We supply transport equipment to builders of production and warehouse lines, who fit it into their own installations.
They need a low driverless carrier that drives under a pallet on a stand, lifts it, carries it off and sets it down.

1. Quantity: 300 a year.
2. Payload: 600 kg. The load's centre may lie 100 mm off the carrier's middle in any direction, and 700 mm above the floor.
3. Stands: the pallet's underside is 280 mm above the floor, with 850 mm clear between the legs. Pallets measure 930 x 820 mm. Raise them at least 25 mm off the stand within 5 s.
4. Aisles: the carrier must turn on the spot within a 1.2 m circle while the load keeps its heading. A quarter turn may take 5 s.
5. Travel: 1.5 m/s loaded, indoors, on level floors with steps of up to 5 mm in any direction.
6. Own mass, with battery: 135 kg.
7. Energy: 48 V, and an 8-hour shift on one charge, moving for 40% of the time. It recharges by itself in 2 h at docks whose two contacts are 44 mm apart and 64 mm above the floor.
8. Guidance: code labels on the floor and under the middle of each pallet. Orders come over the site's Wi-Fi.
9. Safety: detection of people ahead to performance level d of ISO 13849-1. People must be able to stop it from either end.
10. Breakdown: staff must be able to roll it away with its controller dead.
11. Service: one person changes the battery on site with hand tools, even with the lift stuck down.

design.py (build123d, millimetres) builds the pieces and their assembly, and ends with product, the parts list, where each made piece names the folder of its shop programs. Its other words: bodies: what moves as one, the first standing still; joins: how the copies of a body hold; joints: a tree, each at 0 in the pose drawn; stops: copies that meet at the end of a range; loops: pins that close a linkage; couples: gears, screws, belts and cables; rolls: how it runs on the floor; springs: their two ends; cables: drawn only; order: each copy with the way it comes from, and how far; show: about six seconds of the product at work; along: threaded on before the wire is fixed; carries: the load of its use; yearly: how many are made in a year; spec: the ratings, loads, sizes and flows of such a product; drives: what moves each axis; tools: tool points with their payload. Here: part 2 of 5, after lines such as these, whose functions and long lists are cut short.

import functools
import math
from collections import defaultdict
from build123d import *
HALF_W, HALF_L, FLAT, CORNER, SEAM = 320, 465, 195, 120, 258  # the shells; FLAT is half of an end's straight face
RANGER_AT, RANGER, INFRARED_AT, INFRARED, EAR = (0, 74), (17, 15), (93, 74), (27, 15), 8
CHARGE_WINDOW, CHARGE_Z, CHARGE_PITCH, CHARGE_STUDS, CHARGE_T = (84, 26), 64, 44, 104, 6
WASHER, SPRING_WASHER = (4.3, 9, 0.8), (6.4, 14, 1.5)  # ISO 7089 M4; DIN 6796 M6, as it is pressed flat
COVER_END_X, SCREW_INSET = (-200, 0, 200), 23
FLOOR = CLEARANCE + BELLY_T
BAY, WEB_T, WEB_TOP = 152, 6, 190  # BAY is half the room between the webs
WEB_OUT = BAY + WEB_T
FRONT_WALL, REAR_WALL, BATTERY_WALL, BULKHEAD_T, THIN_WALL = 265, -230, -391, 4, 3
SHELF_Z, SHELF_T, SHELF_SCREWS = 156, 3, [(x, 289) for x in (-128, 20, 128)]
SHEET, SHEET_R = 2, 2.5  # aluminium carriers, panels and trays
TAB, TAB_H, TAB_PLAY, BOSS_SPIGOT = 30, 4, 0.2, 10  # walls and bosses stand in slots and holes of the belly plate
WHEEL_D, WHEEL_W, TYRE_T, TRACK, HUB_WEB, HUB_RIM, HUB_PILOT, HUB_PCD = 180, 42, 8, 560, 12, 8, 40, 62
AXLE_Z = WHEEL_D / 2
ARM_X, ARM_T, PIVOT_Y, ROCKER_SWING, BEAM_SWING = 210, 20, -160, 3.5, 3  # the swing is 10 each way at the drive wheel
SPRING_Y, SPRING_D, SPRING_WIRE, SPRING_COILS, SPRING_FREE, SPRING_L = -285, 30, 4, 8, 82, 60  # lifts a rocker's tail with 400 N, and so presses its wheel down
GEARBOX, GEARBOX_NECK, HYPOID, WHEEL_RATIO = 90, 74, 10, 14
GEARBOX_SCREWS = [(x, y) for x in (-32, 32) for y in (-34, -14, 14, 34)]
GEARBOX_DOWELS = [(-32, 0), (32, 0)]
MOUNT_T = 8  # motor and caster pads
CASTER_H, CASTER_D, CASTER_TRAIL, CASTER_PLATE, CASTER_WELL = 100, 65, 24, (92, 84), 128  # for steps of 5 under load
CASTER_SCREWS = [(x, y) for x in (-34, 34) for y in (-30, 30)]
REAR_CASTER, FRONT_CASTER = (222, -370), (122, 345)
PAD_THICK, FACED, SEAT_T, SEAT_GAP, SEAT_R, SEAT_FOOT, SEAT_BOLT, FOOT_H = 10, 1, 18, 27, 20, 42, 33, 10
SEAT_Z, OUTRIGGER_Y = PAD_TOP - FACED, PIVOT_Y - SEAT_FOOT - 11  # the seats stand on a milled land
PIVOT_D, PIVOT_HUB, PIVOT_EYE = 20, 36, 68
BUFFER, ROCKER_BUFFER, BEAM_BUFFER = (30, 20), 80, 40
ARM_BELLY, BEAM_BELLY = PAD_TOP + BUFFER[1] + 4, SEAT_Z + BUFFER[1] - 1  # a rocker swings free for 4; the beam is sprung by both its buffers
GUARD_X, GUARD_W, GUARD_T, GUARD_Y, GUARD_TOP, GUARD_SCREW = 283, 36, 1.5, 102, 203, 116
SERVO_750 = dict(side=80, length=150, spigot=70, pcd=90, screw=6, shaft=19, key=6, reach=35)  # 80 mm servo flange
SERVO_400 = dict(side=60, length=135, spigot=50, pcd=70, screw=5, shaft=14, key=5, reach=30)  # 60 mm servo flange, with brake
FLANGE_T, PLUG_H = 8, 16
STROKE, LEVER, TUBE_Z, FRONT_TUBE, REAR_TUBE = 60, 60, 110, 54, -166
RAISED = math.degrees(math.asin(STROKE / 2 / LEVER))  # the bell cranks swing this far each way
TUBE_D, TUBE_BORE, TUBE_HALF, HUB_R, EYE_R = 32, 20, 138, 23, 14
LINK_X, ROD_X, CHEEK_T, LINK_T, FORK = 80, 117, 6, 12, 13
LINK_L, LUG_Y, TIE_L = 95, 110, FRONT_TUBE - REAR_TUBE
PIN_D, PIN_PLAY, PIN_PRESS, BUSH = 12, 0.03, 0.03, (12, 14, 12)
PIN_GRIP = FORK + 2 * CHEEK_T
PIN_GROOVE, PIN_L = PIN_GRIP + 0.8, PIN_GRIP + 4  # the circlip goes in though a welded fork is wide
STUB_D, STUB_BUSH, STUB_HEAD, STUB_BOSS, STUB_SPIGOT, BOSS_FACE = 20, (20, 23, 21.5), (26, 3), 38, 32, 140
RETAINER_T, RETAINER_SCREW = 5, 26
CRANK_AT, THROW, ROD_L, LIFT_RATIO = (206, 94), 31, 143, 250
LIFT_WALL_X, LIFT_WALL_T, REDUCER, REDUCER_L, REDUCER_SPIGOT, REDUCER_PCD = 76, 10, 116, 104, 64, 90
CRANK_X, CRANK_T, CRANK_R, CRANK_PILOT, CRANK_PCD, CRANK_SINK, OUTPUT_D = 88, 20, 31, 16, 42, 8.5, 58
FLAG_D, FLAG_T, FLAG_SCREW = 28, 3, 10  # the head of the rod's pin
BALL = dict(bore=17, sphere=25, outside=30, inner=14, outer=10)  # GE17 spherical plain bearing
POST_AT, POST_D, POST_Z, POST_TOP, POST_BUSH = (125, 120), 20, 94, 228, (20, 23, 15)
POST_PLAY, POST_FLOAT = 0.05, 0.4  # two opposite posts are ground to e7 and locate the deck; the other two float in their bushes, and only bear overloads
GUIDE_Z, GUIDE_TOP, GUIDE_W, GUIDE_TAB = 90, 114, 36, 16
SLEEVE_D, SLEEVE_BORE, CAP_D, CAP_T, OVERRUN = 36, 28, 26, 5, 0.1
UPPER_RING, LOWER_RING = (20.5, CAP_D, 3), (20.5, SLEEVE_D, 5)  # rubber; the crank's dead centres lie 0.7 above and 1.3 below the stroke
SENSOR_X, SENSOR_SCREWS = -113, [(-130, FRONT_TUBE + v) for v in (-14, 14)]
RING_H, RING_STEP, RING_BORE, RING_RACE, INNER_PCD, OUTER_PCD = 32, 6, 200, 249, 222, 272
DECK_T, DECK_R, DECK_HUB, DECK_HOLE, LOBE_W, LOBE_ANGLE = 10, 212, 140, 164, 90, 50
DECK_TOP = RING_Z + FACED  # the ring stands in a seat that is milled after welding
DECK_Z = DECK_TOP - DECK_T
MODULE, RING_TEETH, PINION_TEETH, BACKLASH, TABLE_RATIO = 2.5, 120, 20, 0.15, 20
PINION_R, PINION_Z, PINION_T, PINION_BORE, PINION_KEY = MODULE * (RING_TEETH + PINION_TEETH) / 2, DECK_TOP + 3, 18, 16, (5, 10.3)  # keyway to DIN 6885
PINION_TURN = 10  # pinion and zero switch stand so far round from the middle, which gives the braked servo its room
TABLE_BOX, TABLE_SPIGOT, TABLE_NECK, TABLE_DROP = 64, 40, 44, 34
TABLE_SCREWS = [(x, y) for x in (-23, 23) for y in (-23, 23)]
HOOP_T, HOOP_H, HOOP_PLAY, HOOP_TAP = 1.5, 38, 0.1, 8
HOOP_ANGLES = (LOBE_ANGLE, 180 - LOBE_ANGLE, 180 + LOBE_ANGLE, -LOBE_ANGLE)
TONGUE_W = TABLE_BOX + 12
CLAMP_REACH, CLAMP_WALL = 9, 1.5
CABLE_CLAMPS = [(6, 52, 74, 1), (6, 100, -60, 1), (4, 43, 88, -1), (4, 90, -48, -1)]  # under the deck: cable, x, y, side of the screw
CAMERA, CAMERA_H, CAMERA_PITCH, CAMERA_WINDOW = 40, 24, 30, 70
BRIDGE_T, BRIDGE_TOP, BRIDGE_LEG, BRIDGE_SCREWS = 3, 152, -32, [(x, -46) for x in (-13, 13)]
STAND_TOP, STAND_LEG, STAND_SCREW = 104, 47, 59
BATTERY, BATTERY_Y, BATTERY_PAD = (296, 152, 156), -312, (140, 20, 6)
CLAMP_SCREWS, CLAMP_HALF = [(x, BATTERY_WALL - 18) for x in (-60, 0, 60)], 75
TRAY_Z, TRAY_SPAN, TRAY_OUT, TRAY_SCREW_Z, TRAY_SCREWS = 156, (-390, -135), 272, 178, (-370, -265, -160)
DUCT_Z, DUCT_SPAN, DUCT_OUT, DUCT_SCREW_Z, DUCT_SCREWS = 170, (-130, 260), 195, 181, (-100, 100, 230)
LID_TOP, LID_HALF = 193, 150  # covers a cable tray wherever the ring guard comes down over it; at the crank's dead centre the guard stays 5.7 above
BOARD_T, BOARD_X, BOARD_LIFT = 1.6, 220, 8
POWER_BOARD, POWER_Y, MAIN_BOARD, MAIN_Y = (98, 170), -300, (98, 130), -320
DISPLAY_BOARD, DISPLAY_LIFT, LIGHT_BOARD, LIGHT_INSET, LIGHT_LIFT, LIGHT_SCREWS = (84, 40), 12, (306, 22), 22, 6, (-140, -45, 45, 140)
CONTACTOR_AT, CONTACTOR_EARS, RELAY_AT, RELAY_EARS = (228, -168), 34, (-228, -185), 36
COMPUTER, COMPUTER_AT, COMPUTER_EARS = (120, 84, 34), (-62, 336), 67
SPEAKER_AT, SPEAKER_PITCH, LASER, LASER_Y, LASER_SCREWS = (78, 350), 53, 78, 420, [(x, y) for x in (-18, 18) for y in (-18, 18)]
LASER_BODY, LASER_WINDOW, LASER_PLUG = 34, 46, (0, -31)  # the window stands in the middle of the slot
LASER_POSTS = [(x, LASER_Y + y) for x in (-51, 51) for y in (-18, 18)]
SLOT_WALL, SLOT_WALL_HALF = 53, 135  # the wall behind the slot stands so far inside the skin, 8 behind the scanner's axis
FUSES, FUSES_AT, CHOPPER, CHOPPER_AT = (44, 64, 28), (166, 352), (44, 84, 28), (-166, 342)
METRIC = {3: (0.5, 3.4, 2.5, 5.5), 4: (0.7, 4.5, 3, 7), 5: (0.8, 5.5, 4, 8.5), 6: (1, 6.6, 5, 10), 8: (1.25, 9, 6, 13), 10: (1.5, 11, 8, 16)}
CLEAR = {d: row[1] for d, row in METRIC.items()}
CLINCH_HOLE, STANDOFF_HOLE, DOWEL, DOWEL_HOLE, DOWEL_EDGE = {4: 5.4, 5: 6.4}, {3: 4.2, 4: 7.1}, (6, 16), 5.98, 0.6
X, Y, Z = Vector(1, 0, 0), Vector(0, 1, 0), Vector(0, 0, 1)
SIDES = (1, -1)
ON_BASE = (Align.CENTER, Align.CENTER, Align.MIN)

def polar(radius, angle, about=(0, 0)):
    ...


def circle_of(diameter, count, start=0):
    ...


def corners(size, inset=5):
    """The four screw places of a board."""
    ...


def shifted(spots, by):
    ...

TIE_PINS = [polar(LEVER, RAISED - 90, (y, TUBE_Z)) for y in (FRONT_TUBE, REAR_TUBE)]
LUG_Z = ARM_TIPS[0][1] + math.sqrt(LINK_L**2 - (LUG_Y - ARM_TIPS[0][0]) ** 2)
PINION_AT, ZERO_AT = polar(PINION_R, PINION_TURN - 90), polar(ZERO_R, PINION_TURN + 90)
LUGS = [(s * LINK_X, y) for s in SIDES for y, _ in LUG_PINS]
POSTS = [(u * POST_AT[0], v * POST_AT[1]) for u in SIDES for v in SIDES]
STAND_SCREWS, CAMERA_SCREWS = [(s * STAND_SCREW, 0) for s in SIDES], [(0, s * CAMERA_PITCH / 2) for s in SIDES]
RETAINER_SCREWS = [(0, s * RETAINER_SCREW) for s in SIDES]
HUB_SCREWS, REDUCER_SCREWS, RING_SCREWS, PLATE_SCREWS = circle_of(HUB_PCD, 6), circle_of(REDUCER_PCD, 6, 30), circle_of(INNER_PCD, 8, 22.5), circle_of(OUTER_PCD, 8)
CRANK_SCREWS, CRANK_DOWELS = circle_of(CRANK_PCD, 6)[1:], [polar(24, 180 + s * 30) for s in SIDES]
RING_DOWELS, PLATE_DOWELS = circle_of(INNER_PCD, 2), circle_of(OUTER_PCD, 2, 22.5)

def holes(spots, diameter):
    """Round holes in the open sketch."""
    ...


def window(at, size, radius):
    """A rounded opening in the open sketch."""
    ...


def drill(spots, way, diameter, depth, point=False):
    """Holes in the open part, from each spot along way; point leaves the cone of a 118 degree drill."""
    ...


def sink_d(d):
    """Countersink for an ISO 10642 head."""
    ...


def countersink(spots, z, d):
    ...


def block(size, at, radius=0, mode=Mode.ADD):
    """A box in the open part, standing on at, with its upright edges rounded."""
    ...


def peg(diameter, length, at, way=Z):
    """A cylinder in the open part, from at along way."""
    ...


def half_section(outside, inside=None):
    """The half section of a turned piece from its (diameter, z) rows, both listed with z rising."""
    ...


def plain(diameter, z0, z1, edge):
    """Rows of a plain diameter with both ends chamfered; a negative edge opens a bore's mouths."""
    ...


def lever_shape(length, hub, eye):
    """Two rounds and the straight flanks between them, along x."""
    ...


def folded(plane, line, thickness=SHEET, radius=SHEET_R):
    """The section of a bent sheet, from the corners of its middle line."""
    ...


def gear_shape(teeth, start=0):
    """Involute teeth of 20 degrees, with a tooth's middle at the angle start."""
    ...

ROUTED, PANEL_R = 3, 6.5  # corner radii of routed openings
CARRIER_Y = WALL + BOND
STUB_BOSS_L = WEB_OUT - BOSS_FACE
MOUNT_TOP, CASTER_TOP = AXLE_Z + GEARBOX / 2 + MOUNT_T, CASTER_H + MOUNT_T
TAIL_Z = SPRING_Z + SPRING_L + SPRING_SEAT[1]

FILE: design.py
NECK_Y, NECK_TOP, NECK_R = -58, MOUNT_TOP + 40, 10  # the neck bears the twist of the overhung wheel
ROCKER_BACK = [(-14, NECK_TOP), (NECK_Y - 16, NECK_TOP), (PIVOT_Y + 20, 136), (REAR_CASTER[1] + 50, 132)]
ROCKER_OUTLINE = [(40, MOUNT_TOP), (40, MOUNT_TOP + 14), *ROCKER_BACK, (REAR_CASTER[1] - 36, CASTER_TOP + 10), (REAR_CASTER[1] - 36, CASTER_TOP), (REAR_CASTER[1] + 50, CASTER_TOP),
                  (SPRING_Y - 20, TAIL_Z), (SPRING_Y + 24, TAIL_Z), (PIVOT_Y - ROCKER_BUFFER - 13, ARM_BELLY), (PIVOT_Y + ROCKER_BUFFER + 15, ARM_BELLY), (NECK_Y, MOUNT_TOP - 30), (NECK_Y, MOUNT_TOP)]
BEAM_HALF = [(BEAM_BUFFER + 14, BEAM_BELLY), (60, CASTER_TOP), (FRONT_CASTER[0] + 40, CASTER_TOP), (FRONT_CASTER[0] + 40, CASTER_TOP + 10), (50, 142)]


def make_rocker_arm():
    with BuildPart() as arm:
        with BuildSketch() as shape:
            Polygon(*ROCKER_OUTLINE, align=None)
            fillet([shape.vertices().sort_by_distance(at)[0] for at in ROCKER_BACK], 30)
            fillet([v for v in shape.vertices() if abs(v.X - NECK_Y) < 0.1 or abs(v.X - REAR_CASTER[1] - 50) < 0.1 and v.Y < CASTER_TOP + 1], NECK_R)
            fillet(shape.vertices().sort_by_distance((SPRING_Y + 24, TAIL_Z))[0], 6)
            with Locations((PIVOT_Y, AXLE_Z)):
                Circle(PIVOT_EYE / 2)
            fillet([v for v in shape.vertices() if abs(v.Y - ARM_BELLY) < 0.1 and abs(v.X - PIVOT_Y) < PIVOT_HUB], 20)
            holes([(PIVOT_Y, AXLE_Z)], PIVOT_HUB + 0.5)
        extrude(amount=ARM_T)
    return arm.part


def make_caster_beam():
    with BuildPart() as beam:
        with BuildSketch() as shape:
            Polygon(*BEAM_HALF, *[(-x, z) for x, z in BEAM_HALF[::-1]], align=None)
            fillet(shape.vertices().group_by(Axis.Y)[-1], 60)
            fillet([v for v in shape.vertices() if abs(abs(v.X) - BEAM_HALF[1][0]) < 0.1 and v.Y < CASTER_TOP + 1], 8)
            holes([(0, AXLE_Z)], PIVOT_HUB + 0.5)
        extrude(amount=ARM_T)
    return beam.part


def make_gearbox_pad():
    with BuildPart() as pad:
        with BuildSketch():
            RectangleRounded(GEARBOX, GEARBOX + 4, 5)
            holes(GEARBOX_SCREWS, CLEAR[8])
            holes(GEARBOX_DOWELS, DOWEL_HOLE)
        extrude(amount=MOUNT_T)
    return pad.part


def make_caster_pad():
    with BuildPart() as pad:
        with BuildSketch():
            RectangleRounded(*CASTER_PLATE, 10)
            holes(CASTER_SCREWS, 8)
        extrude(amount=MOUNT_T)
    return pad.part


HUB_HALF, PIVOT_END = SEAT_GAP - 1.6, SEAT_GAP + SEAT_T  # the bushes' flanges leave 0.2 of end play
PIVOT_HUB_OUTSIDE = [(PIVOT_HUB - 2, -HUB_HALF), (PIVOT_HUB, 1 - HUB_HALF), (PIVOT_HUB, ARM_T / 2), (PIVOT_HUB + 4, ARM_T / 2), (PIVOT_HUB + 4, HUB_HALF - 0.5), (PIVOT_HUB + 3, HUB_HALF)]
PIVOT_HUB_INSIDE = plain(STUB_BUSH[1], -HUB_HALF, HUB_HALF, -0.8)


def make_pivot_hub():
    """Welded through a rocker or the beam as far as its shoulder; it takes two flanged bushes."""
    with BuildPart() as hub:
        revolve(half_section(PIVOT_HUB_OUTSIDE, PIVOT_HUB_INSIDE), Axis.Z)
    return hub.part


PIVOT_OUTSIDE = [(PIVOT_D - 2, -PIVOT_END), (PIVOT_D - 0.04, 1 - PIVOT_END), (PIVOT_D - 0.04, SEAT_GAP + 0.5), (PIVOT_D + 0.06, SEAT_GAP + 1), (PIVOT_D + 0.06, PIVOT_END),
                 (PIVOT_D + 6, PIVOT_END), (PIVOT_D + 6, PIVOT_END + 2.5), (PIVOT_D + 5, PIVOT_END + 3)]


def make_pivot_shaft():
    """Its land is pressed into one seat, and it slips through the bushes and the other seat."""
    with BuildPart() as shaft:
        revolve(half_section(PIVOT_OUTSIDE), Axis.Z)
    return shaft.part


SEAT_BASE, DOWEL_DEEP = SEAT_Z - AXLE_Z, 10


def make_pivot_seat():
    """Holds one end of a pivot shaft, and stands on a dowel; the origin is on its inner face, y is up."""
    with BuildPart() as seat:
        with BuildSketch() as shape:
            Circle(SEAT_R)
            Rectangle(2 * SEAT_R, -SEAT_BASE, align=(Align.CENTER, Align.MAX))
            with Locations((0, SEAT_BASE)):
                Rectangle(2 * SEAT_FOOT, FOOT_H, align=(Align.CENTER, Align.MIN))
            fillet([v for v in shape.vertices() if abs(abs(v.X) - SEAT_R) < 0.1 and v.Y < -1], 5.5)
            holes([(0, 0)], PIVOT_D)
        extrude(amount=-SEAT_T)
        chamfer([e for e in seat.edges().filter_by(GeomType.CIRCLE) if abs(e.radius - PIVOT_D / 2) < 0.01], 0.5)
        drill([(s * SEAT_BOLT, SEAT_BASE, -SEAT_T / 2) for s in SIDES], Y, CLEAR[8], FOOT_H)
        drill([(0, SEAT_BASE, -SEAT_T / 2)], Y, DOWEL[0] + 0.02, DOWEL_DEEP, point=True)
    return seat.part


HUB_D = WHEEL_D - 2 * TYRE_T
HUB_OUTSIDE = [(HUB_D, -WHEEL_W / 2), (HUB_D, WHEEL_W / 2)]
HUB_DISH = [(HUB_PILOT, HUB_WEB / 2 - 0.8), (HUB_PILOT + 1.6, HUB_WEB / 2), (HUB_D - 2 * HUB_RIM - 10, HUB_WEB / 2), (HUB_D - 2 * HUB_RIM, HUB_WEB / 2 + 5), (HUB_D - 2 * HUB_RIM, WHEEL_W / 2 - 1), (HUB_D - 2 * HUB_RIM + 2, WHEEL_W / 2)]
HUB_INSIDE = [(d, -z) for d, z in HUB_DISH[::-1]] + HUB_DISH


def make_wheel_hub():
    with BuildPart() as hub:
        revolve(half_section(HUB_OUTSIDE, HUB_INSIDE), Axis.Z)
        drill([(x, y, HUB_WEB / 2) for x, y in HUB_SCREWS], -Z, CLEAR[8], HUB_WEB)
    return hub.part


TREAD = [(WHEEL_D - 4, -WHEEL_W / 2), (WHEEL_D - 0.5, 2 - WHEEL_W / 2), (WHEEL_D, 0), (WHEEL_D - 0.5, WHEEL_W / 2 - 2), (WHEEL_D - 4, WHEEL_W / 2)]


def make_tyre():
    with BuildPart() as tyre:
        revolve(half_section(TREAD, HUB_OUTSIDE), Axis.Z)
    return tyre.part


GUARD_HALF = [(GUARD_SCREW + 9, FLOOR + GUARD_T / 2), (GUARD_Y, FLOOR + GUARD_T / 2), (GUARD_Y, 138), (GUARD_Y - GUARD_TOP + 138, GUARD_TOP)]
GUARD_FOLD = GUARD_HALF + [(-y, z) for y, z in GUARD_HALF[::-1]]


def make_wheel_guard():
    with BuildPart() as guard:
        extrude(folded(Plane.YZ, GUARD_FOLD, GUARD_T, GUARD_T), GUARD_W / 2, both=True)
        drill([(0, s * GUARD_SCREW, FLOOR) for s in SIDES], Z, CLEAR[4], GUARD_T)
    return guard.part


# ---------------------------------------------------------------- lift

TUBE_OUTSIDE = plain(TUBE_D, -TUBE_HALF, TUBE_HALF, 0.5)
TUBE_SEAT = [(TUBE_BORE, TUBE_HALF - STUB_BUSH[2] - 0.9), (STUB_BUSH[1], TUBE_HALF - STUB_BUSH[2]), (STUB_BUSH[1], TUBE_HALF - 0.8), (STUB_BUSH[1] + 1.6, TUBE_HALF)]
TUBE_INSIDE = [(d, -z) for d, z in TUBE_SEAT[::-1]] + TUBE_SEAT


def make_torque_tube():
    with BuildPart() as tube:
        revolve(half_section(TUBE_OUTSIDE, TUBE_INSIDE), Axis.Z)
    return tube.part


def make_bell_crank():
    with BuildPart() as cheek:
        with BuildSketch() as shape:
            add(lever_shape(LEVER, HUB_R, EYE_R))
            add(lever_shape(LEVER, HUB_R, EYE_R), rotation=-90)
            fillet(shape.vertices().sort_by_distance((HUB_R, -HUB_R))[0], 10)
            holes([(0, 0)], TUBE_D + 0.3)
            holes([(LEVER, 0), (0, -LEVER)], PIN_D)
        extrude(amount=CHEEK_T)
    return cheek.part


def make_drive_lever():
    with BuildPart() as lever:
        with BuildSketch():
            add(lever_shape(LEVER, HUB_R + 3, EYE_R))
            holes([(0, 0)], TUBE_D + 0.3)
            holes([(LEVER, 0)], PIN_D)
            holes([(LEVER - FLAG_SCREW, 0)], 4)
        extrude(amount=CHEEK_T)
    return lever.part


def bushed_bar(length, shank, far_eye=EYE_R, far_bore=BUSH[1]):
    with BuildPart() as bar:
        with BuildSketch() as shape:
            Circle(EYE_R)
            Rectangle(length, shank, align=(Align.MIN, Align.CENTER))
            with Locations((length, 0)):
                Circle(far_eye)
            fillet([v for v in shape.vertices() if abs(abs(v.Y) - shank / 2) < 0.01], 15)
            holes([(0, 0)], BUSH[1])
            holes([(length, 0)], far_bore)
        extrude(amount=LINK_T)
    return bar.part


def make_lift_link():
    return bushed_bar(LINK_L, 18)


def make_tie_bar():
    return bushed_bar(TIE_L, 12)


ROD_BORE = BALL["outside"] - 0.04  # the spherical bearing is pressed in


def make_connecting_rod():
    return bushed_bar(ROD_L, 18, BALL["outside"] / 2 + 8, ROD_BORE)


def grooved(diameter, floor, z, end):
    """Rows of a shaft's end with a DIN 471 groove that begins at z."""
    return [(diameter, z), (floor, z), (floor, z + 1.1), (diameter, z + 1.1), (diameter, end - 0.8), (diameter - 1.6, end)]


PIN_OUTSIDE = [(15, -3), (16, -2.5), (16, 0), (PIN_D + PIN_PRESS, 0), (PIN_D + PIN_PRESS, CHEEK_T - 1), (PIN_D - PIN_PLAY, CHEEK_T - 0.5),
               *grooved(PIN_D - PIN_PLAY, 11.5, PIN_GROOVE, PIN_L)]


def make_link_pin():
    """Its land is pressed into the first cheek, so that only the bush turns."""
    with BuildPart() as pin:
        revolve(half_section(PIN_OUTSIDE), Axis.Z)
    return pin.part


ROD_PIN_OUTSIDE = [(PIN_D - 2, -PIN_GRIP - 2), (PIN_D - PIN_PLAY, -PIN_GRIP - 1), (PIN_D - PIN_PLAY, 0), (FLAG_D, 0), (FLAG_D, FLAG_T - 0.5), (FLAG_D - 1, FLAG_T)]


def make_rod_pin():
    """Slips in from outside; a screw through its head keeps it in, and from turning."""
    with BuildPart() as pin:
        revolve(half_section(ROD_PIN_OUTSIDE), Axis.Z)
        drill([(-FLAG_SCREW, 0, 0)], Z, CLEAR[4], FLAG_T)
    return pin.part


PULLER_TAP, POST_TAP, TAP_ROOM = 10, 14, 4
STUB_L = STUB_BOSS_L + STUB_BUSH[2]
STUB_OUTSIDE = [(STUB_D - 2, -STUB_L), (STUB_D - 0.03, 1 - STUB_L), (STUB_D - 0.03, -STUB_HEAD[1]), (STUB_HEAD[0], -STUB_HEAD[1]), (STUB_HEAD[0], -0.4), (STUB_HEAD[0] - 0.8, 0)]


def tapped_end(d, depth, low, top):
    """Rows of a blind tapped hole in the top of a turned piece."""
    core = d - METRIC[d][0]
    return [(0, low), (0, top - depth - TAP_ROOM - 0.18 * core), (core, top - depth - TAP_ROOM), (core, top - depth), (d, top - depth), (d, top)]


def make_side_shaft():
    """Carries one end of a torque tube; the M6 hole takes a puller."""
    with BuildPart() as shaft:
        revolve(half_section(STUB_OUTSIDE, tapped_end(6, PULLER_TAP, -STUB_L, 0)), Axis.Z)
    return shaft.part


def make_shaft_retainer():
    with BuildPart() as retainer:
        with BuildSketch():
            SlotCenterToCenter(2 * RETAINER_SCREW, 24, rotation=90)
        extrude(amount=RETAINER_T)
        countersink(RETAINER_SCREWS, RETAINER_T, 5)
    return retainer.part


CRANK_EYE, CRANK_COUNTERBORE = 17, 14


def make_crank():
    """Lies on the reducer's output flange, on a pilot and two dowels."""
    with BuildPart() as crank:
        with BuildSketch():
            add(lever_shape(THROW, CRANK_R, CRANK_EYE))
            holes([(0, 0)], CRANK_PILOT)
            holes([(THROW, 0)], BALL["bore"])
            holes(CRANK_DOWELS, DOWEL_HOLE)
        extrude(amount=CRANK_T)
        chamfer([e for e in crank.edges().group_by(Axis.Z)[-1].filter_by(GeomType.CIRCLE) if abs(e.radius - BALL["bore"] / 2) < 0.01], 0.5)
        with Locations(*[(x, y, CRANK_T) for x, y in CRANK_SCREWS]):
            CounterBoreHole(CLEAR[8] / 2, CRANK_COUNTERBORE / 2, CRANK_SINK)
    return crank.part


BALL_SEAT = ROD_X - BALL["inner"] / 2 - CRANK_X - CRANK_T
CRANK_PIN_OUTSIDE = [(BALL["bore"] - 1.6, 0.5 - CRANK_T), (BALL["bore"] + 0.04, 1.3 - CRANK_T), (BALL["bore"] + 0.04, 0), (20.5, 0), (20.5, BALL_SEAT), (BALL["bore"] - 0.02, BALL_SEAT),
                     *grooved(BALL["bore"] - 0.02, 16.2, BALL_SEAT + BALL["inner"] + 0.1, BALL_SEAT + BALL["inner"] + 3.5)]


def make_crank_pin():
    with BuildPart() as pin:
        revolve(half_section(CRANK_PIN_OUTSIDE), Axis.Z)
    return pin.part


GUIDE_REACH, GUIDE_BORE, GUIDE_PRESS, GUIDE_LEAD = BAY - POST_AT[0], 18, 0.04, 0.3


def make_post_foot():
    """Its tab is welded into a web, which lies toward +x; the four feet are then reamed parallel in one jig."""
    with BuildPart() as foot:
        with BuildSketch(Plane.XY.offset(GUIDE_Z)):
            Circle(GUIDE_W / 2)
            Rectangle(GUIDE_REACH + TAB_H, GUIDE_W, align=(Align.MIN, Align.CENTER))
            holes([(0, 0)], GUIDE_BORE)
        extrude(amount=GUIDE_TOP - GUIDE_Z)
        block((TAB_H, GUIDE_W, GUIDE_W), (GUIDE_REACH + TAB_H / 2, 0, GUIDE_Z + GUIDE_TAB), mode=Mode.SUBTRACT)
        chamfer(foot.faces().sort_by(Axis.Z)[-1].inner_wires()[0].edges(), GUIDE_LEAD)
    return foot.part


def post_outside(diameter):
    return [*plain(GUIDE_BORE + GUIDE_PRESS, POST_Z, GUIDE_TOP, 1)[:2], (GUIDE_BORE + GUIDE_PRESS, GUIDE_TOP), (diameter, GUIDE_TOP), *plain(diameter, GUIDE_TOP, POST_TOP, 1)[2:]]


def post_shaft(diameter):
    """Its spigot is pressed into a foot as far as the shoulder."""
    with BuildPart() as shaft:
        revolve(half_section(post_outside(diameter), tapped_end(6, POST_TAP, POST_Z, POST_TOP)), Axis.Z)
    return shaft.part


def make_guide_post():
    return post_shaft(POST_D - POST_PLAY)


def make_steady_post():
    return post_shaft(POST_D - POST_FLOAT)

CAP_OUTSIDE, CAP_INSIDE = plain(CAP_D, 0, CAP_T, 0.3), [(CLEAR[6], 0), (CLEAR[6], CAP_T - (sink_d(6) - CLEAR[6]) / 2), (sink_d(6), CAP_T)]


def make_stop_cap():
    """Ends the lift's travel on a post; one more is the turntable's zero flag."""
    with BuildPart() as cap:
        revolve(half_section(CAP_OUTSIDE, CAP_INSIDE), Axis.Z)
    return cap.part


SLEEVE_Z, SLEEVE_STEP = GUIDE_TOP + LOWER_RING[2] + STROKE + OVERRUN, POST_TOP - UPPER_RING[2] - OVERRUN
SLEEVE_OUTSIDE = plain(SLEEVE_D, SLEEVE_Z, DECK_TOP, 0.5)
SLEEVE_INSIDE = [(POST_BUSH[1] + 1.6, SLEEVE_Z), (POST_BUSH[1], SLEEVE_Z + 0.8), (POST_BUSH[1], SLEEVE_STEP), (SLEEVE_BORE, SLEEVE_STEP), (SLEEVE_BORE, DECK_TOP - 1), (SLEEVE_BORE + 2, DECK_TOP)]
SLEEVE_BUSHES = (SLEEVE_Z, SLEEVE_STEP - POST_BUSH[2])  # one at each end of the seat


def make_guide_sleeve():
    with BuildPart() as sleeve:
        revolve(half_section(SLEEVE_OUTSIDE, SLEEVE_INSIDE), Axis.Z)
    return sleeve.part


GEAR_COVER_SCREWS = [polar(DECK_R - 12, s * (LOBE_ANGLE + v)) for s in SIDES for v in (-10, 10)]
DECK_M4 = [(s * x, y) for s in SIDES for x, y in GEAR_COVER_SCREWS] + [(x + side * CLAMP_REACH, y) for _, x, y, side in CABLE_CLAMPS]
RING_SEAT = RING_RACE + 1


def make_lift_deck():
    with BuildPart() as deck:
        with BuildSketch() as shape:
            Circle(DECK_HUB)
            for angle in (LOBE_ANGLE, -LOBE_ANGLE):
                Rectangle(3 * DECK_R, LOBE_W, rotation=angle)
            Rectangle(TONGUE_W, 3 * DECK_R, rotation=PINION_TURN)
            Circle(DECK_R, mode=Mode.INTERSECT)
            fillet([v for v in shape.vertices() if math.hypot(v.X, v.Y) < DECK_R - 1], 5)
            holes([(0, 0)], DECK_HOLE)
            holes(POSTS, SLEEVE_D + 0.3)
            holes([PINION_AT], TABLE_SPIGOT)
            holes([ZERO_AT], CLEAR[8])
            holes(RING_SCREWS, 8)
            holes(RING_DOWELS, DOWEL_HOLE)
            holes(DECK_M4, 4)
        extrude(amount=DECK_T)
        drill([(0, 0, DECK_T)], -Z, RING_SEAT, FACED)
        countersink(shifted(TABLE_SCREWS, PINION_AT), DECK_T, 6)
        countersink(LUGS, DECK_T, 8)
        for angle in HOOP_ANGLES:
            drill([(*polar(DECK_R, angle), DECK_T / 2)], -Vector(polar(1, angle)), 4, HOOP_TAP)
            drill([(*polar(DECK_R, angle), DECK_T / 2)], -Vector(polar(1, angle)), 3.3, HOOP_TAP + 2, point=True)
    return deck.part


LUG_H, LUG_BRIDGE = DECK_Z - LUG_Z, 10


def make_deck_lug():
    """A fork that is pinned to its link on the bench; one screw from above draws it against the deck."""
    with BuildPart() as lug:
        with BuildSketch():
            add(lever_shape(2 * LUG_H, EYE_R + 1, 22), rotation=90)
            with Locations((0, LUG_H)):
                Rectangle(100, 100, align=(Align.CENTER, Align.MIN), mode=Mode.SUBTRACT)
            holes([(0, 0)], PIN_D)
        extrude(amount=PIN_GRIP)
        block((100, 100, FORK), (0, LUG_H - LUG_BRIDGE - 50, CHEEK_T), mode=Mode.SUBTRACT)
        drill([(0, LUG_H, PIN_GRIP / 2)], -Y, 8, LUG_BRIDGE)
    return lug.part


SENSOR_FOLD = [(SENSOR_X - SHEET / 2, TIE_PINS[0][1] + 11), (SENSOR_X - SHEET / 2, FLOOR + SHEET / 2), (SENSOR_SCREWS[0][0] - 9, FLOOR + SHEET / 2)]
LIFT_SENSORS = [polar(LEVER, s * RAISED - 90, (FRONT_TUBE, TUBE_Z)) for s in SIDES]  # they face the tie's pin, up and down


def make_sensor_bracket():
    with BuildPart() as bracket:
        extrude(folded(Plane.XZ.offset(-FRONT_TUBE), SENSOR_FOLD), STROKE / 2 + 12, both=True)
        drill([(SENSOR_X, y, z) for y, z in LIFT_SENSORS], -X, CLEAR[8], SHEET)
        drill([(x, y, FLOOR) for x, y in SENSOR_SCREWS], Z, CLEAR[4], SHEET)
    return bracket.part


# ---------------------------------------------------------------- turntable and cameras


def make_pinion():
    with BuildPart() as pinion:
        with BuildSketch():
            add(gear_shape(PINION_TEETH))
            holes([(0, 0)], PINION_BORE)
            Rectangle(*PINION_KEY[::-1], align=(Align.MIN, Align.CENTER), mode=Mode.SUBTRACT)
        extrude(amount=PINION_T)
    return pinion.part


HOOP_GAP = 1  # degrees left open at the seam


def make_ring_guard():
    with BuildPart() as guard:
        with BuildSketch(Plane.XZ.rotated((0, 0, 90 + HOOP_GAP / 2))):
            with Locations((DECK_R + HOOP_PLAY, 0)):
                Rectangle(HOOP_T, HOOP_H, align=Align.MIN)
        revolve(axis=Axis.Z, revolution_arc=360 - HOOP_GAP)
        for angle in HOOP_ANGLES:
            drill([(*polar(DECK_R - 1, angle), DECK_T / 2)], Vector(polar(1, angle)), CLEAR[4], 2 * HOOP_T)
    return guard.part


def make_gear_cover():
    """One of two that close the deck's open sides, so that no finger reaches the teeth from below."""
    with BuildPart() as cover:
        with BuildSketch():
            Circle(DECK_R - 1)
            holes([(0, 0)], 2 * DECK_HUB - 12)
            with Locations(polar(TONGUE_W / 2 - 3, PINION_TURN)):
                Rectangle(DECK_R, 3 * DECK_R, PINION_TURN, align=(Align.MIN, Align.CENTER), mode=Mode.INTERSECT)
            holes(POSTS[:2], SLEEVE_BORE + 2)
            holes(GEAR_COVER_SCREWS, CLEAR[4])
        extrude(amount=SHEET)
    return cover.part


BRIDGE_FOLD = [(BRIDGE_SCREWS[0][1] - 9, FLOOR + BRIDGE_T / 2), (BRIDGE_LEG, FLOOR + BRIDGE_T / 2), (BRIDGE_LEG, BRIDGE_TOP - BRIDGE_T / 2), (CAMERA / 2 + 2, BRIDGE_TOP - BRIDGE_T / 2)]


def make_camera_bridge():
    """Holds the upper camera low on the chassis, to look up through deck, ring and plate."""
    with BuildPart() as bridge:
        extrude(folded(Plane.YZ, BRIDGE_FOLD, BRIDGE_T, BRIDGE_T), CAMERA / 2, both=True)
        drill([(0, 0, BRIDGE_TOP)], -Z, 18, BRIDGE_T)
        drill([(x, y, BRIDGE_TOP) for x, y in CAMERA_SCREWS], -Z, CLEAR[3], BRIDGE_T)
        drill([(x, y, FLOOR) for x, y in BRIDGE_SCREWS], Z, CLEAR[4], BRIDGE_T)
    return bridge.part


STAND_HALF = [(STAND_SCREW + 8, FLOOR + SHEET / 2), (STAND_LEG, FLOOR + SHEET / 2), (STAND_LEG, STAND_TOP - SHEET / 2)]
STAND_FOLD = STAND_HALF + [(-x, z) for x, z in STAND_HALF[::-1]]


def make_camera_stand():
    with BuildPart() as stand:
        extrude(folded(Plane.XZ, STAND_FOLD), CAMERA / 2, both=True)
        drill([(0, 0, STAND_TOP)], -Z, 18, SHEET)
        drill([(x, y, STAND_TOP) for x, y in CAMERA_SCREWS], -Z, CLEAR[3], SHEET)
        drill([(s * STAND_SCREW, 0, FLOOR) for s in SIDES], Z, CLEAR[4], SHEET)
    return stand.part


# ---------------------------------------------------------------- trays, boards and contacts

TRAY_FOLD = [(WEB_OUT + SHEET / 2, WEB_TOP - 2), (WEB_OUT + SHEET / 2, TRAY_Z + SHEET / 2), (TRAY_OUT, TRAY_Z + SHEET / 2)]
LID_FOLD = [(WEB_OUT + 1.5 * SHEET, DUCT_SCREW_Z - 6), (WEB_OUT + 1.5 * SHEET, LID_TOP - SHEET / 2), (DUCT_OUT, LID_TOP - SHEET / 2)]
DUCT_FOLD = [(WEB_OUT + SHEET / 2, WEB_TOP), (WEB_OUT + SHEET / 2, DUCT_Z + SHEET / 2), (DUCT_OUT, DUCT_Z + SHEET / 2)]
POWER_SCREWS, MAIN_SCREWS = shifted(corners(POWER_BOARD), (BOARD_X, POWER_Y)), shifted(corners(MAIN_BOARD), (-BOARD_X, MAIN_Y))
CONTACTOR_SCREWS, RELAY_SCREWS = [(CONTACTOR_AT[0] + s * CONTACTOR_EARS, CONTACTOR_AT[1]) for s in SIDES], [(RELAY_AT[0] + s * RELAY_EARS, RELAY_AT[1]) for s in SIDES]


def handed(fold, side):
    return [(side * x, z) for x, z in fold]


def board_tray(side, standoffs, nuts):
    with BuildPart() as tray:
        extrude(folded(Plane.XZ.offset(-TRAY_SPAN[0]), handed(TRAY_FOLD, side)), TRAY_SPAN[1] - TRAY_SPAN[0], dir=Y)
        drill([(side * WEB_OUT, y, TRAY_SCREW_Z) for y in TRAY_SCREWS], X * side, CLEAR[5], SHEET)
        drill([(x, y, TRAY_Z) for x, y in standoffs], Z, STANDOFF_HOLE[3], SHEET)
        drill([(x, y, TRAY_Z) for x, y in nuts], Z, CLINCH_HOLE[4], SHEET)
    return tray.part


def make_power_tray():
    return board_tray(1, POWER_SCREWS, CONTACTOR_SCREWS)


def make_control_tray():
    return board_tray(-1, MAIN_SCREWS, RELAY_SCREWS)


DUCT_Y = sum(DUCT_SPAN) / 2


def make_cable_tray():
    """Carries the harness past a rocker, on either side; the slots take cable ties."""
    with BuildPart() as tray:
        extrude(folded(Plane.XZ, DUCT_FOLD), (DUCT_SPAN[1] - DUCT_SPAN[0]) / 2, both=True)
        drill([(WEB_OUT, y, DUCT_SCREW_Z) for y in sorted({s * (y - DUCT_Y) for y in DUCT_SCREWS for s in SIDES})], X, CLEAR[5], SHEET)
        with BuildSketch(Plane.XY.offset(DUCT_Z)):
            with Locations((DUCT_OUT - 14, 0)), GridLocations(16, 90, 2, 5):
                SlotOverall(8, 3, rotation=90)
        extrude(amount=SHEET, mode=Mode.SUBTRACT)
    return tray.part


def make_tray_lid():
    """Keeps the harness down in its tray, out of the ring guard's way; two of the tray's screws hold it."""
    with BuildPart() as lid:
        extrude(folded(Plane.XZ, LID_FOLD), LID_HALF, both=True)
        drill([(WEB_OUT + SHEET, y, DUCT_SCREW_Z) for y in DUCT_SCREWS[:2]], X, CLEAR[5], SHEET)
    return lid.part


COMPUTER_SCREWS = [(COMPUTER_AT[0] + u * COMPUTER_EARS, COMPUTER_AT[1] + v * 22) for u in SIDES for v in SIDES]
SPEAKER_SCREWS = shifted([(u * SPEAKER_PITCH / 2, v * SPEAKER_PITCH / 2) for u in SIDES for v in SIDES], SPEAKER_AT)
FUSES_SCREWS, CHOPPER_SCREWS = ([(at[0], at[1] + s * (size[1] / 2 + 6)) for s in SIDES] for at, size in ((FUSES_AT, FUSES), (CHOPPER_AT, CHOPPER)))
SHELF_NUTS = COMPUTER_SCREWS + SPEAKER_SCREWS + FUSES_SCREWS + CHOPPER_SCREWS


def make_front_shelf():
    """Carries computer, speaker, laser, fuse block and brake chopper; behind the bulkhead its slots take the ties of the deck's cables."""
    with BuildPart() as shelf:
        with BuildSketch() as shape:
            edge, arm, notch = HALF_L - SLOT_WALL - SHEET - 0.5, LASER_POSTS[-1][0] + 9, LASER / 2 + 2
            half = [(58, 160), (58, FRONT_WALL + 14), (190, FRONT_WALL + 14), (190, 400), (SLOT_WALL_HALF, 400), (SLOT_WALL_HALF, edge), (arm, edge), (arm, LASER_Y + 27), (notch, LASER_Y + 27), (notch, LASER_Y - notch)]
            Polygon(*half, *[(-x, y) for x, y in half[::-1]], align=None)
            fillet(shape.vertices(), 4)
            holes(SHELF_SCREWS, CLEAR[5])
            holes(SHELF_NUTS, CLINCH_HOLE[4])
            holes([SPEAKER_AT], 58)
            holes(LASER_POSTS, STANDOFF_HOLE[4])
            for x in (-48, -12, 28):
                window((x, 235), (3.5, 9), 1.5)
        extrude(amount=SHELF_T)
    return shelf.part


def make_scanner_plate():
    """Stands on four standoffs, so that the scanner hangs through the shelf with its window in the slot."""
    with BuildPart() as plate:
        with BuildSketch():
            RectangleRounded(2 * LASER_POSTS[-1][0] + 14, 48, 4)
            holes(shifted(LASER_POSTS, (0, -LASER_Y)), CLEAR[4])
            holes(LASER_SCREWS, CLEAR[3])
        extrude(amount=SHELF_T)
    return plate.part


def make_battery_clamp():
    with BuildPart() as clamp:
        with BuildSketch():
            with Locations((0, BATTERY_WALL)):
                RectangleRounded(2 * CLAMP_HALF, 54, 8)
            holes(CLAMP_SCREWS, CLEAR[5])
        extrude(amount=THIN_WALL)
    return clamp.part


CONTACT_D, CONTACT_L, CONTACT_NECK, CONTACT_FLATS, CONTACT_BACK, CONTACT_TAP = 20, 9, 16, 14, 10, 11
CONTACT_GROOVE = CHARGE_T + 0.1


def make_contact_plate():
    """Insulates the contacts, and keys them against turning; no screw's preload goes through it to a lug."""
    with BuildPart() as plate:
        with BuildSketch():
            RectangleRounded(CHARGE_STUDS + 18, CHARGE_WINDOW[1] + 8, 5)
            holes([(s * CHARGE_STUDS / 2, 0) for s in SIDES], CLEAR[4])
        extrude(amount=CHARGE_T)
        with BuildSketch():
            with GridLocations(CHARGE_PITCH, 0, 2, 1):
                Circle((CONTACT_NECK + TAB_PLAY) / 2)
            Rectangle(CHARGE_STUDS, CONTACT_FLATS + TAB_PLAY, mode=Mode.INTERSECT)
        extrude(amount=CHARGE_T, mode=Mode.SUBTRACT)
    return plate.part


CONTACT_OUTSIDE = [*plain(CONTACT_D, -CONTACT_L, 0, 0.8)[:2], (CONTACT_D, 0), (CONTACT_NECK, 0), *grooved(CONTACT_NECK, 15.2, CONTACT_GROOVE, CONTACT_BACK)]


def make_charging_contact():
    """Its neck passes through the plate and takes a circlip; the cable's lug is screwed onto the neck's end, copper on copper."""
    with BuildPart() as contact:
        revolve(half_section(CONTACT_OUTSIDE, tapped_end(6, CONTACT_TAP, -CONTACT_L, CONTACT_BACK)), Axis.Z)
        for s in SIDES:
            block((CONTACT_D, CONTACT_D, CONTACT_BACK), (0, s * (CONTACT_FLATS + CONTACT_D) / 2, 0), mode=Mode.SUBTRACT)
    return contact.part


def bare_board(size, screws, openings=()):
    with BuildPart() as board:
        with BuildSketch():
            Rectangle(*size)
            holes(screws, 3.2)
            for at, diameter in openings:
                holes([at], diameter)
        extrude(amount=BOARD_T)
    return board.part


LIGHT_OPENING = ((0, SCREW_INSET - LIGHT_INSET), 9)  # a cover standoff passes
CHARGE_FUSE = (14, 1)  # the holder of the blade fuse has a peg


def make_power_board():
    return bare_board(POWER_BOARD, corners(POWER_BOARD), [(CHARGE_FUSE, 2.4)])


def make_main_board():
    return bare_board(MAIN_BOARD, corners(MAIN_BOARD))


def make_display_board():
    return bare_board(DISPLAY_BOARD, corners(DISPLAY_BOARD))


def make_light_board():
    return bare_board(LIGHT_BOARD, [(x, 0) for x in LIGHT_SCREWS], [LIGHT_OPENING])


# ---------------------------------------------------------------- bought drives and bearings


def servo_screws(motor):
    return circle_of(motor["pcd"], 4, 45)


def servo_plugs(motor):
    """Where the power and the encoder plug stand on a servo's +y side."""
    return [(0, motor["side"] / 2, 34 - motor["length"]), (0, motor["side"] / 2, 12 - motor["length"])]


def make_servo_case(motor):
    """The flange's face is at z = 0 and the shaft points to +z; stator, brake and encoder lie behind."""
    side, length = motor["side"], motor["length"]
    with BuildPart() as case:
        block((side, side, FLANGE_T), (0, 0, -FLANGE_T), 5)
        with BuildSketch(Plane.XY.offset(-FLANGE_T)):
            Rectangle(side, side)
            for x, y in servo_screws(motor):  # grooves for the key
                with Locations((x + math.copysign(10, x), y + math.copysign(10, y))):
                    RectangleRounded(21 + 2 * motor["screw"], 21 + 2 * motor["screw"], 6, mode=Mode.SUBTRACT)
        extrude(amount=FLANGE_T - length + 24)
        with BuildSketch(Plane.XY.offset(24 - length)):
            RegularPolygon(side / 2, 8, major_radius=False, rotation=22.5)
            holes(servo_screws(motor), 2 * motor["screw"] + 1)
        extrude(amount=-24)
        peg(motor["spigot"], 3, (0, 0, 0))
        for at in servo_plugs(motor):
            block((24, PLUG_H, 17), (0, at[1] + PLUG_H / 2, at[2] - 8.5), 3)
        drill([(x, y, 0) for x, y in servo_screws(motor)], -Z, CLEAR[motor["screw"]], FLANGE_T)
        drill([(0, 0, 3)], -Z, motor["shaft"] + 1.1, length - 8)
        drill([(0, 0, -15)], -Z, side * 0.55 + 1, 56)
    return case.part


def make_servo_rotor(motor):
    with BuildPart() as rotor:
        peg(motor["shaft"] + 1, motor["length"] - 10, (0, 0, 13 - motor["length"]))
        peg(motor["side"] * 0.55, 55.8, (0, 0, -70.9))
        peg(motor["shaft"], motor["reach"], (0, 0, 0))
        block((motor["key"] - 1, motor["key"], motor["reach"] - 10), (motor["shaft"] / 2, 0, 8))  # key to DIN 6885
    return rotor.part


def motor_face(motor, face):
    """Cuts the servo's pilot and its four tapped holes into the open part; face looks toward the motor."""
    drill([face.origin], -face.z_dir, motor["spigot"] + 0.05, 4)
    drill([face.from_local_coords(p) for p in servo_screws(motor)], -face.z_dir, motor["screw"], 12)


def make_input_hub(motor, length):
    """A gearbox's input: the keyed hub takes the servo's shaft; the origin is on the servo's flange."""
    with BuildPart() as hub:
        peg(motor["shaft"] + 11, motor["reach"] - 4, (0, 0, 5))
        peg(12, length - motor["reach"], (0, 0, motor["reach"]))
        drill([(0, 0, 0)], Z, motor["shaft"] + 0.02, motor["reach"] + 0.5)
        block((motor["key"] - 0.6, motor["key"] + 0.03, motor["reach"]), (motor["shaft"] / 2, 0, 0), mode=Mode.SUBTRACT)
    return hub.part


def input_room(motor, face, length):
    drill([face.origin], -face.z_dir, motor["shaft"] + 11.1, motor["reach"] + 1.1)
    drill([face.origin], -face.z_dir, 12.1, length + 3)


WHEEL_MOTOR_FACE, WHEEL_INPUT = Plane((0, GEARBOX_NECK, HYPOID), x_dir=X, z_dir=Y), 54
WHEEL_FACE = TRACK / 2 - HUB_WEB / 2 - ARM_X


def wheel_gearbox(side):
    """A sealed hypoid gearbox that carries the wheel; the origin is on the wheel's axis under the arm."""
    with BuildPart() as box:
        block((GEARBOX, GEARBOX, GEARBOX), (0, 0, -GEARBOX / 2), 5)
        peg(70, GEARBOX_NECK - GEARBOX / 2, (0, GEARBOX / 2, HYPOID), Y)
        with BuildSketch(WHEEL_MOTOR_FACE):
            RectangleRounded(SERVO_750["side"], SERVO_750["side"], 5)
        extrude(amount=-15)
        for x in (-27, -9, 9, 27):  # ribs underneath
            block((12, GEARBOX - 14, 8), (x, 0, -GEARBOX / 2), 3, Mode.SUBTRACT)
        motor_face(SERVO_750, WHEEL_MOTOR_FACE)
        input_room(SERVO_750, WHEEL_MOTOR_FACE, WHEEL_INPUT)
        drill([(side * GEARBOX / 2, 0, 0)], -X * side, 40.1, GEARBOX - 6)
        drill([(side * 30, 0, 0)], -X * side, 52.1, 18)
        drill([(x, y, GEARBOX / 2) for x, y in GEARBOX_SCREWS], -Z, 8, 15)
        drill([(x, y, GEARBOX / 2) for x, y in GEARBOX_DOWELS], -Z, DOWEL[0] + 0.02, 9)
    return box.part


def make_right_gearbox():
    return wheel_gearbox(1)


def make_left_gearbox():
    return wheel_gearbox(-1)


def make_wheel_flange():
    """The gearbox's output, along z from the arm's plane."""
    with BuildPart() as flange:
        peg(40, WHEEL_FACE + 38, (0, 0, -38))
        peg(52, 17.8, (0, 0, 12.1))
        peg(80, WHEEL_FACE - GEARBOX / 2 - 1, (0, 0, GEARBOX / 2 + 1))
        peg(HUB_PILOT - 0.04, HUB_WEB - 1, (0, 0, WHEEL_FACE))
        chamfer(flange.edges().sort_by(Axis.Z)[-1], 1)
        drill([(x, y, WHEEL_FACE) for x, y in HUB_SCREWS], -Z, 8, 16)
    return flange.part


LIFT_MOTOR_FACE, LIFT_INPUT = Plane((0, 0, -REDUCER_L), x_dir=X, z_dir=-Z), 50
CRANK_SEAT = CRANK_X - LIFT_WALL_X


def make_lift_reducer():
    """A planetary stage and a cycloidal one; its mounting face is at z = 0, with the cross-roller bearing just behind."""
    with BuildPart() as reducer:
        peg(REDUCER, 62, (0, 0, -62))
        peg(REDUCER - 26, 28, (0, 0, -90))
        block((62, 62, 14), (0, 0, -REDUCER_L), 5)
        peg(REDUCER_SPIGOT - 0.03, LIFT_WALL_T, (0, 0, 0))
        motor_face(SERVO_400, LIFT_MOTOR_FACE)
        input_room(SERVO_400, LIFT_MOTOR_FACE, LIFT_INPUT)
        drill([(0, 0, LIFT_WALL_T)], -Z, OUTPUT_D + 0.1, LIFT_WALL_T + 53.5)
        drill([(0, 0, -4)], -Z, 74.1, 16)
        drill([(x, y, 0) for x, y in REDUCER_SCREWS], -Z, 10, 18)
    return reducer.part


def make_lift_output():
    """The reducer's output flange, with its pilot."""
    with BuildPart() as flange:
        peg(74, 15.8, (0, 0, -19.9))
        peg(OUTPUT_D, CRANK_SEAT + 53.4, (0, 0, -53.4))
        peg(CRANK_PILOT - 0.02, 10, (0, 0, CRANK_SEAT))
        chamfer(flange.edges().sort_by(Axis.Z)[-1], 1)
        drill([(x, y, CRANK_SEAT) for x, y in CRANK_SCREWS], -Z, 8, 16)
        drill([(x, y, CRANK_SEAT) for x, y in CRANK_DOWELS], -Z, DOWEL[0] + 0.02, 9)
    return flange.part


TABLE_MOTOR_FACE, TABLE_INPUT = Plane((-TABLE_NECK, 0, -TABLE_DROP), x_dir=Y, z_dir=-X), 33.5
PINION_SEAT = PINION_Z - DECK_Z


def make_table_gearbox():
    """A right-angle gearbox that hangs under the deck; its face is at z = 0."""
    with BuildPart() as box:
        block((TABLE_BOX, TABLE_BOX, TABLE_BOX + 2), (0, 0, -TABLE_BOX - 2), 5)
        with BuildSketch(TABLE_MOTOR_FACE):
            RectangleRounded(SERVO_400["side"], SERVO_400["side"], 5)
        extrude(amount=-14)
        peg(TABLE_SPIGOT - 0.03, 8, (0, 0, 0))
        motor_face(SERVO_400, TABLE_MOTOR_FACE)
        input_room(SERVO_400, TABLE_MOTOR_FACE, TABLE_INPUT)
        drill([(0, 0, 8)], -Z, 20.1, 66)
        drill([(0, 0, -6)], -Z, 32.1, 10)
        drill([(x, y, 0) for x, y in TABLE_SCREWS], -Z, 6, 13)
    return box.part


def make_table_output():
    """The gearbox's shaft, with its 5 x 5 key toward +x."""
    with BuildPart() as shaft:
        revolve(half_section([(20, -57.5), (20, -15.9), (32, -15.9), (32, -6.1), (20, -6.1), (20, PINION_SEAT), (PINION_BORE - 0.02, PINION_SEAT),
                              *grooved(PINION_BORE - 0.02, 15.2, PINION_SEAT + PINION_T + 0.1, PINION_SEAT + PINION_T + 3)]), Axis.Z)
        block((5, PINION_KEY[0] - 0.03, PINION_T - 2), (PINION_KEY[1] - 2.8, 0, PINION_SEAT + 1))
    return shaft.part


def race(diameter):
    """Rows of the slewing ring's ball track, drawn as a ridge."""
    return [(diameter, RING_H / 2 - 4), (diameter + 8, RING_H / 2), (diameter, RING_H / 2 + 4)]


def make_inner_ring():
    with BuildPart() as ring:
        revolve(half_section([(RING_RACE, 0), *race(RING_RACE), (RING_RACE, RING_H - RING_STEP)], [(RING_BORE, 0), (RING_BORE, RING_H - RING_STEP)]), Axis.Z)
        with Locations(*[(x, y, RING_H - RING_STEP) for x, y in RING_SCREWS]):
            CounterBoreHole(CLEAR[8] / 2, 7, 9)
        drill([(x, y, 0) for x, y in RING_DOWELS], Z, DOWEL[0] + 0.02, 9)
    return ring.part


def make_geared_ring():
    with BuildPart() as ring:
        with BuildSketch(Plane.XY.offset(RING_STEP)):
            add(gear_shape(RING_TEETH, PINION_TURN + 180 / RING_TEETH))
        extrude(amount=PINION_T - 2)
        peg(OUTER_PCD + 18, RING_H - RING_STEP, (0, 0, RING_STEP))
        revolve(half_section([(RING_RACE + 0.15, 0), *race(RING_RACE + 0.15), (RING_RACE + 0.15, RING_H)]), Axis.Z, mode=Mode.SUBTRACT)
        drill([(x, y, RING_H) for x, y in PLATE_SCREWS], -Z, 8, 18)
        drill([(x, y, RING_H) for x, y in PLATE_DOWELS], -Z, DOWEL[0] + 0.02, 9)
    return ring.part


def make_caster_plate():
    """The fixed part of a twin-wheel caster; the origin is on the floor under its swivel."""
    with BuildPart() as plate:
        block((*CASTER_PLATE, MOUNT_T), (0, 0, CASTER_H - MOUNT_T), 10)
        peg(68, 10, (0, 0, CASTER_H - 18))
        peg(20, 8, (0, 0, CASTER_H - 26))
        peg(28, 3, (0, 0, CASTER_H - 29))
        drill([(x, y, CASTER_H) for x, y in CASTER_SCREWS], -Z, CLEAR[8], MOUNT_T)
    return plate.part


def make_caster_fork():
    with BuildPart() as fork:
        peg(64, 7.9, (0, 0, CASTER_H - 25.95))
        for x in (-27, 23):
            with BuildSketch(Plane.YZ.offset(x)):
                Polygon((17, CASTER_H - 22), (-22, CASTER_H - 22), (-CASTER_TRAIL - 11, CASTER_D / 2), (-CASTER_TRAIL + 9.5, CASTER_D / 2 - 5.5), align=None)
                with Locations((-CASTER_TRAIL, CASTER_D / 2)):
                    Circle(11.5)
            extrude(amount=4)
        peg(12, 54, (-27, -CASTER_TRAIL, CASTER_D / 2), X)
        drill([(0, 0, CASTER_H)], -Z, 20.1, 30)
    return fork.part


def make_caster_wheels():
    with BuildPart() as wheels:
        half = [(24, 1.5), (CASTER_D - 4, 1.5), (CASTER_D, 3.5), (CASTER_D, 20), (CASTER_D - 4, 22), (24, 22), (24, 22.9)]
        revolve(half_section([(d, -z) for d, z in half[::-1]] + half, [(12.1, -22.9), (12.1, 22.9)]), Axis.Z)
    return wheels.part


def make_ring(bore, outside, length):
    """A wrapped bush."""
    with BuildPart() as ring:
        revolve(half_section(plain(outside, 0, length, 0.3), [(bore, 0), (bore, length)]), Axis.Z)
    return ring.part


def make_flanged_bush():
    bore, outside, length = STUB_BUSH
    with BuildPart() as bush:
        revolve(half_section([(outside - 0.6, 1.5 - length), (outside, 2.1 - length), (outside, 0), (30, 0), (30, 1.5)], [(bore, 1.5 - length), (bore, 1.5)]), Axis.Z)
    return bush.part


def make_ball_inner():
    with BuildPart() as ring:
        Sphere(BALL["sphere"] / 2)
        Cylinder(BALL["sphere"], BALL["inner"], mode=Mode.INTERSECT)
        Hole(BALL["bore"] / 2)
    return ring.part


def make_ball_outer():
    with BuildPart() as ring:
        Cylinder(BALL["outside"] / 2, BALL["outer"])
        Sphere(BALL["sphere"] / 2 + 0.04, mode=Mode.SUBTRACT)
    return ring.part


def make_buffer():
    with BuildPart() as buffer:
        Cylinder(BUFFER[0] / 2, BUFFER[1], align=ON_BASE)
        fillet(buffer.edges().sort_by(Axis.Z)[-1], 5)
        peg(8, 8, (0, 0, 0), -Z)
    return buffer.part


# ---------------------------------------------------------------- bought electrics

STOP_RISE, STOP_TRAVEL, STOP_DEEP = 22, 4, 44


def make_stop_body():
    """A low 22 mm operator; its collar seats at z = 0."""
    with BuildPart() as body:
        peg(29, 6, (0, 0, 0))
        peg(22, 20, (0, 0, 0), -Z)
        drill([(0, 0, 6)], -Z, 14.1, 8)
        drill([(0, 0, -2)], -Z, 17.1, 2 + STOP_TRAVEL)
    return body.part


def make_stop_head():
    with BuildPart() as head:
        peg(30, STOP_RISE - 6 - STOP_TRAVEL, (0, 0, 6 + STOP_TRAVEL))
        fillet(head.edges().sort_by(Axis.Z)[-1], 3)
        peg(14, 8 + STOP_TRAVEL, (0, 0, -2))
        peg(17, 2, (0, 0, -4))
    return head.part


def make_stop_contacts():
    with BuildPart() as contacts:
        block((28, 34, STOP_DEEP - 14), (0, 0, -STOP_DEEP), 3)
        drill([(0, 0, -14)], -Z, 22, 6)
    return contacts.part


def make_panel_nut(thread, across, high):
    with BuildPart() as nut:
        with BuildSketch():
            RegularPolygon(across / 2, 6, major_radius=False)
            holes([(0, 0)], thread)
        extrude(amount=high)
    return nut.part


def make_push_button():
    with BuildPart() as button:
        revolve(half_section([(17, -26), (17, -16), (19, -16), (19, 0), (22, 0), (22, 1), (20, 2), (15.5, 2), (15.5, 1), (14.5, 1), (14.5, 2.3)]), Axis.Z)
    return button.part


def window_sensor(size):
    """Its nose fills a window of this size; z = 0 is the skin."""
    with BuildPart() as sensor:
        block((size[0] - 0.8, size[1] - 0.8, 16), (0, 0, -17), ROUTED)
        block((size[0] + 2 * EAR + 8, size[1], 2), (0, 0, -CARRIER_Y - 10), 3)
        drill([(s * (size[0] / 2 + EAR), 0, 0) for s in SIDES], -Z, CLEAR[3], 20)
        drill([(s * size[0] / 5, 0, -1) for s in SIDES], -Z, 5, 0.6)
    return sensor.part


def make_range_sensor():
    return window_sensor(RANGER)


def make_infrared_sensor():
    return window_sensor(INFRARED)


PROXIMITY_L = 42

def make_proximity_switch(length):
    """An M8 inductive switch with its face at z = 0."""
    with BuildPart() as switch:
        peg(8, length, (0, 0, 0), -Z)
    return switch.part


def make_camera():
    """A code reader with a ring light; it stands on z = 0, its plug points down."""
    with BuildPart() as camera:
        block((CAMERA, CAMERA, CAMERA_H - 4), (0, 0, 0), 5)
        peg(34, 4, (0, 0, CAMERA_H - 4))
        peg(12, 10, (0, 0, 0), -Z)
        drill([(0, 0, CAMERA_H)], -Z, 16, 3)
        drill([(x, y, 0) for x, y in CAMERA_SCREWS], Z, 3, 8)
    return camera.part


def make_laser_scanner():
    """Hangs from z = 0, with its window downward."""
    with BuildPart() as laser:
        block((LASER, LASER, LASER_BODY), (0, 0, -LASER_BODY), 8)
        revolve(half_section([(44, -LASER_BODY - LASER_WINDOW), (48, 4 - LASER_BODY - LASER_WINDOW), (57, -LASER_BODY)]), Axis.Z)
        peg(12, 10, (*LASER_PLUG, 0))
        drill([(x, y, 0) for x, y in LASER_SCREWS], -Z, 3, 8)
    return laser.part


ISOLATOR_BODY, ISOLATOR_NECK, ISOLATOR_POLES = (48, 40, 28), 8, (-12, 12)


def make_isolator_body():
    """A battery isolator with a 22 mm neck; its shoulder seats at z = 0, and its shrouded terminals point to +y."""
    with BuildPart() as body:
        block(ISOLATOR_BODY, (0, 0, -ISOLATOR_BODY[2]), 5)
        peg(22, ISOLATOR_NECK, (0, 0, 0))
        for x in ISOLATOR_POLES:
            peg(14, 14, (x, ISOLATOR_BODY[1] / 2, -ISOLATOR_BODY[2] / 2), Y)
        drill([(0, 0, ISOLATOR_NECK)], -Z, 10.1, ISOLATOR_NECK + 6)
        drill([(0, 0, -6)], -Z, 16.1, 4)
    return body.part


def make_isolator_spindle():
    with BuildPart() as spindle:
        peg(10, ISOLATOR_NECK + 13, (0, 0, -6.5))
        peg(16, 3.8, (0, 0, -9.9))
    return spindle.part


def make_isolator_knob():
    """Is pressed on once the switch is mounted. A quarter turn parts the pack from everything; the hole takes a padlock."""
    with BuildPart() as knob:
        peg(16, 9, (0, 0, ISOLATOR_NECK + 0.5))
        block((36, 8, 9), (0, 0, ISOLATOR_NECK + 0.5), 3)
        drill([(0, 0, ISOLATOR_NECK)], Z, 9.96, 6.5)
        drill([(13, -4, ISOLATOR_NECK + 5)], Y, 5, 8)
    return knob.part


LUG_T, LUG_BARREL, LUG_WAY = 1.2, (Vector(12, 0, 2.6), 11), (X + Z).normalized()


def make_cable_lug():
    """A crimped ring lug whose barrel is bent up toward +x."""
    with BuildPart() as lug:
        with BuildSketch():
            Circle(7)
            Rectangle(15, 8, align=(Align.MIN, Align.CENTER))
            holes([(0, 0)], SPRING_WASHER[0])
        extrude(amount=LUG_T)
        peg(7, LUG_BARREL[1], LUG_BARREL[0], LUG_WAY)
    return lug.part


BATTERY_PLUG = (112, -40)


def make_battery():
    with BuildPart() as battery:
        block(BATTERY, (0, 0, 0), 8)
        block((130, 14, 18), (0, 10, BATTERY[2]), 4)  # handle
        block((106, 14, 12), (0, 10, BATTERY[2]), mode=Mode.SUBTRACT)
        block((44, 36, 16), (*BATTERY_PLUG, BATTERY[2]), 3)
        block((24, 14, 14), (-BATTERY_PLUG[0], BATTERY_PLUG[1], BATTERY[2]), 3)  # the management board's plug
    return battery.part


def eared_box(size, ears, screw):
    """Starts the open part as a case on a flat foot with screw holes."""
    block(size, (0, 0, 0), 3)
    block([max(2 * max(abs(p[k]) for p in ears) + 12, size[k] - 6) for k in (0, 1)] + [3], (0, 0, 0), 3)
    drill([(x, y, 0) for x, y in ears], Z, CLEAR[screw], 3)
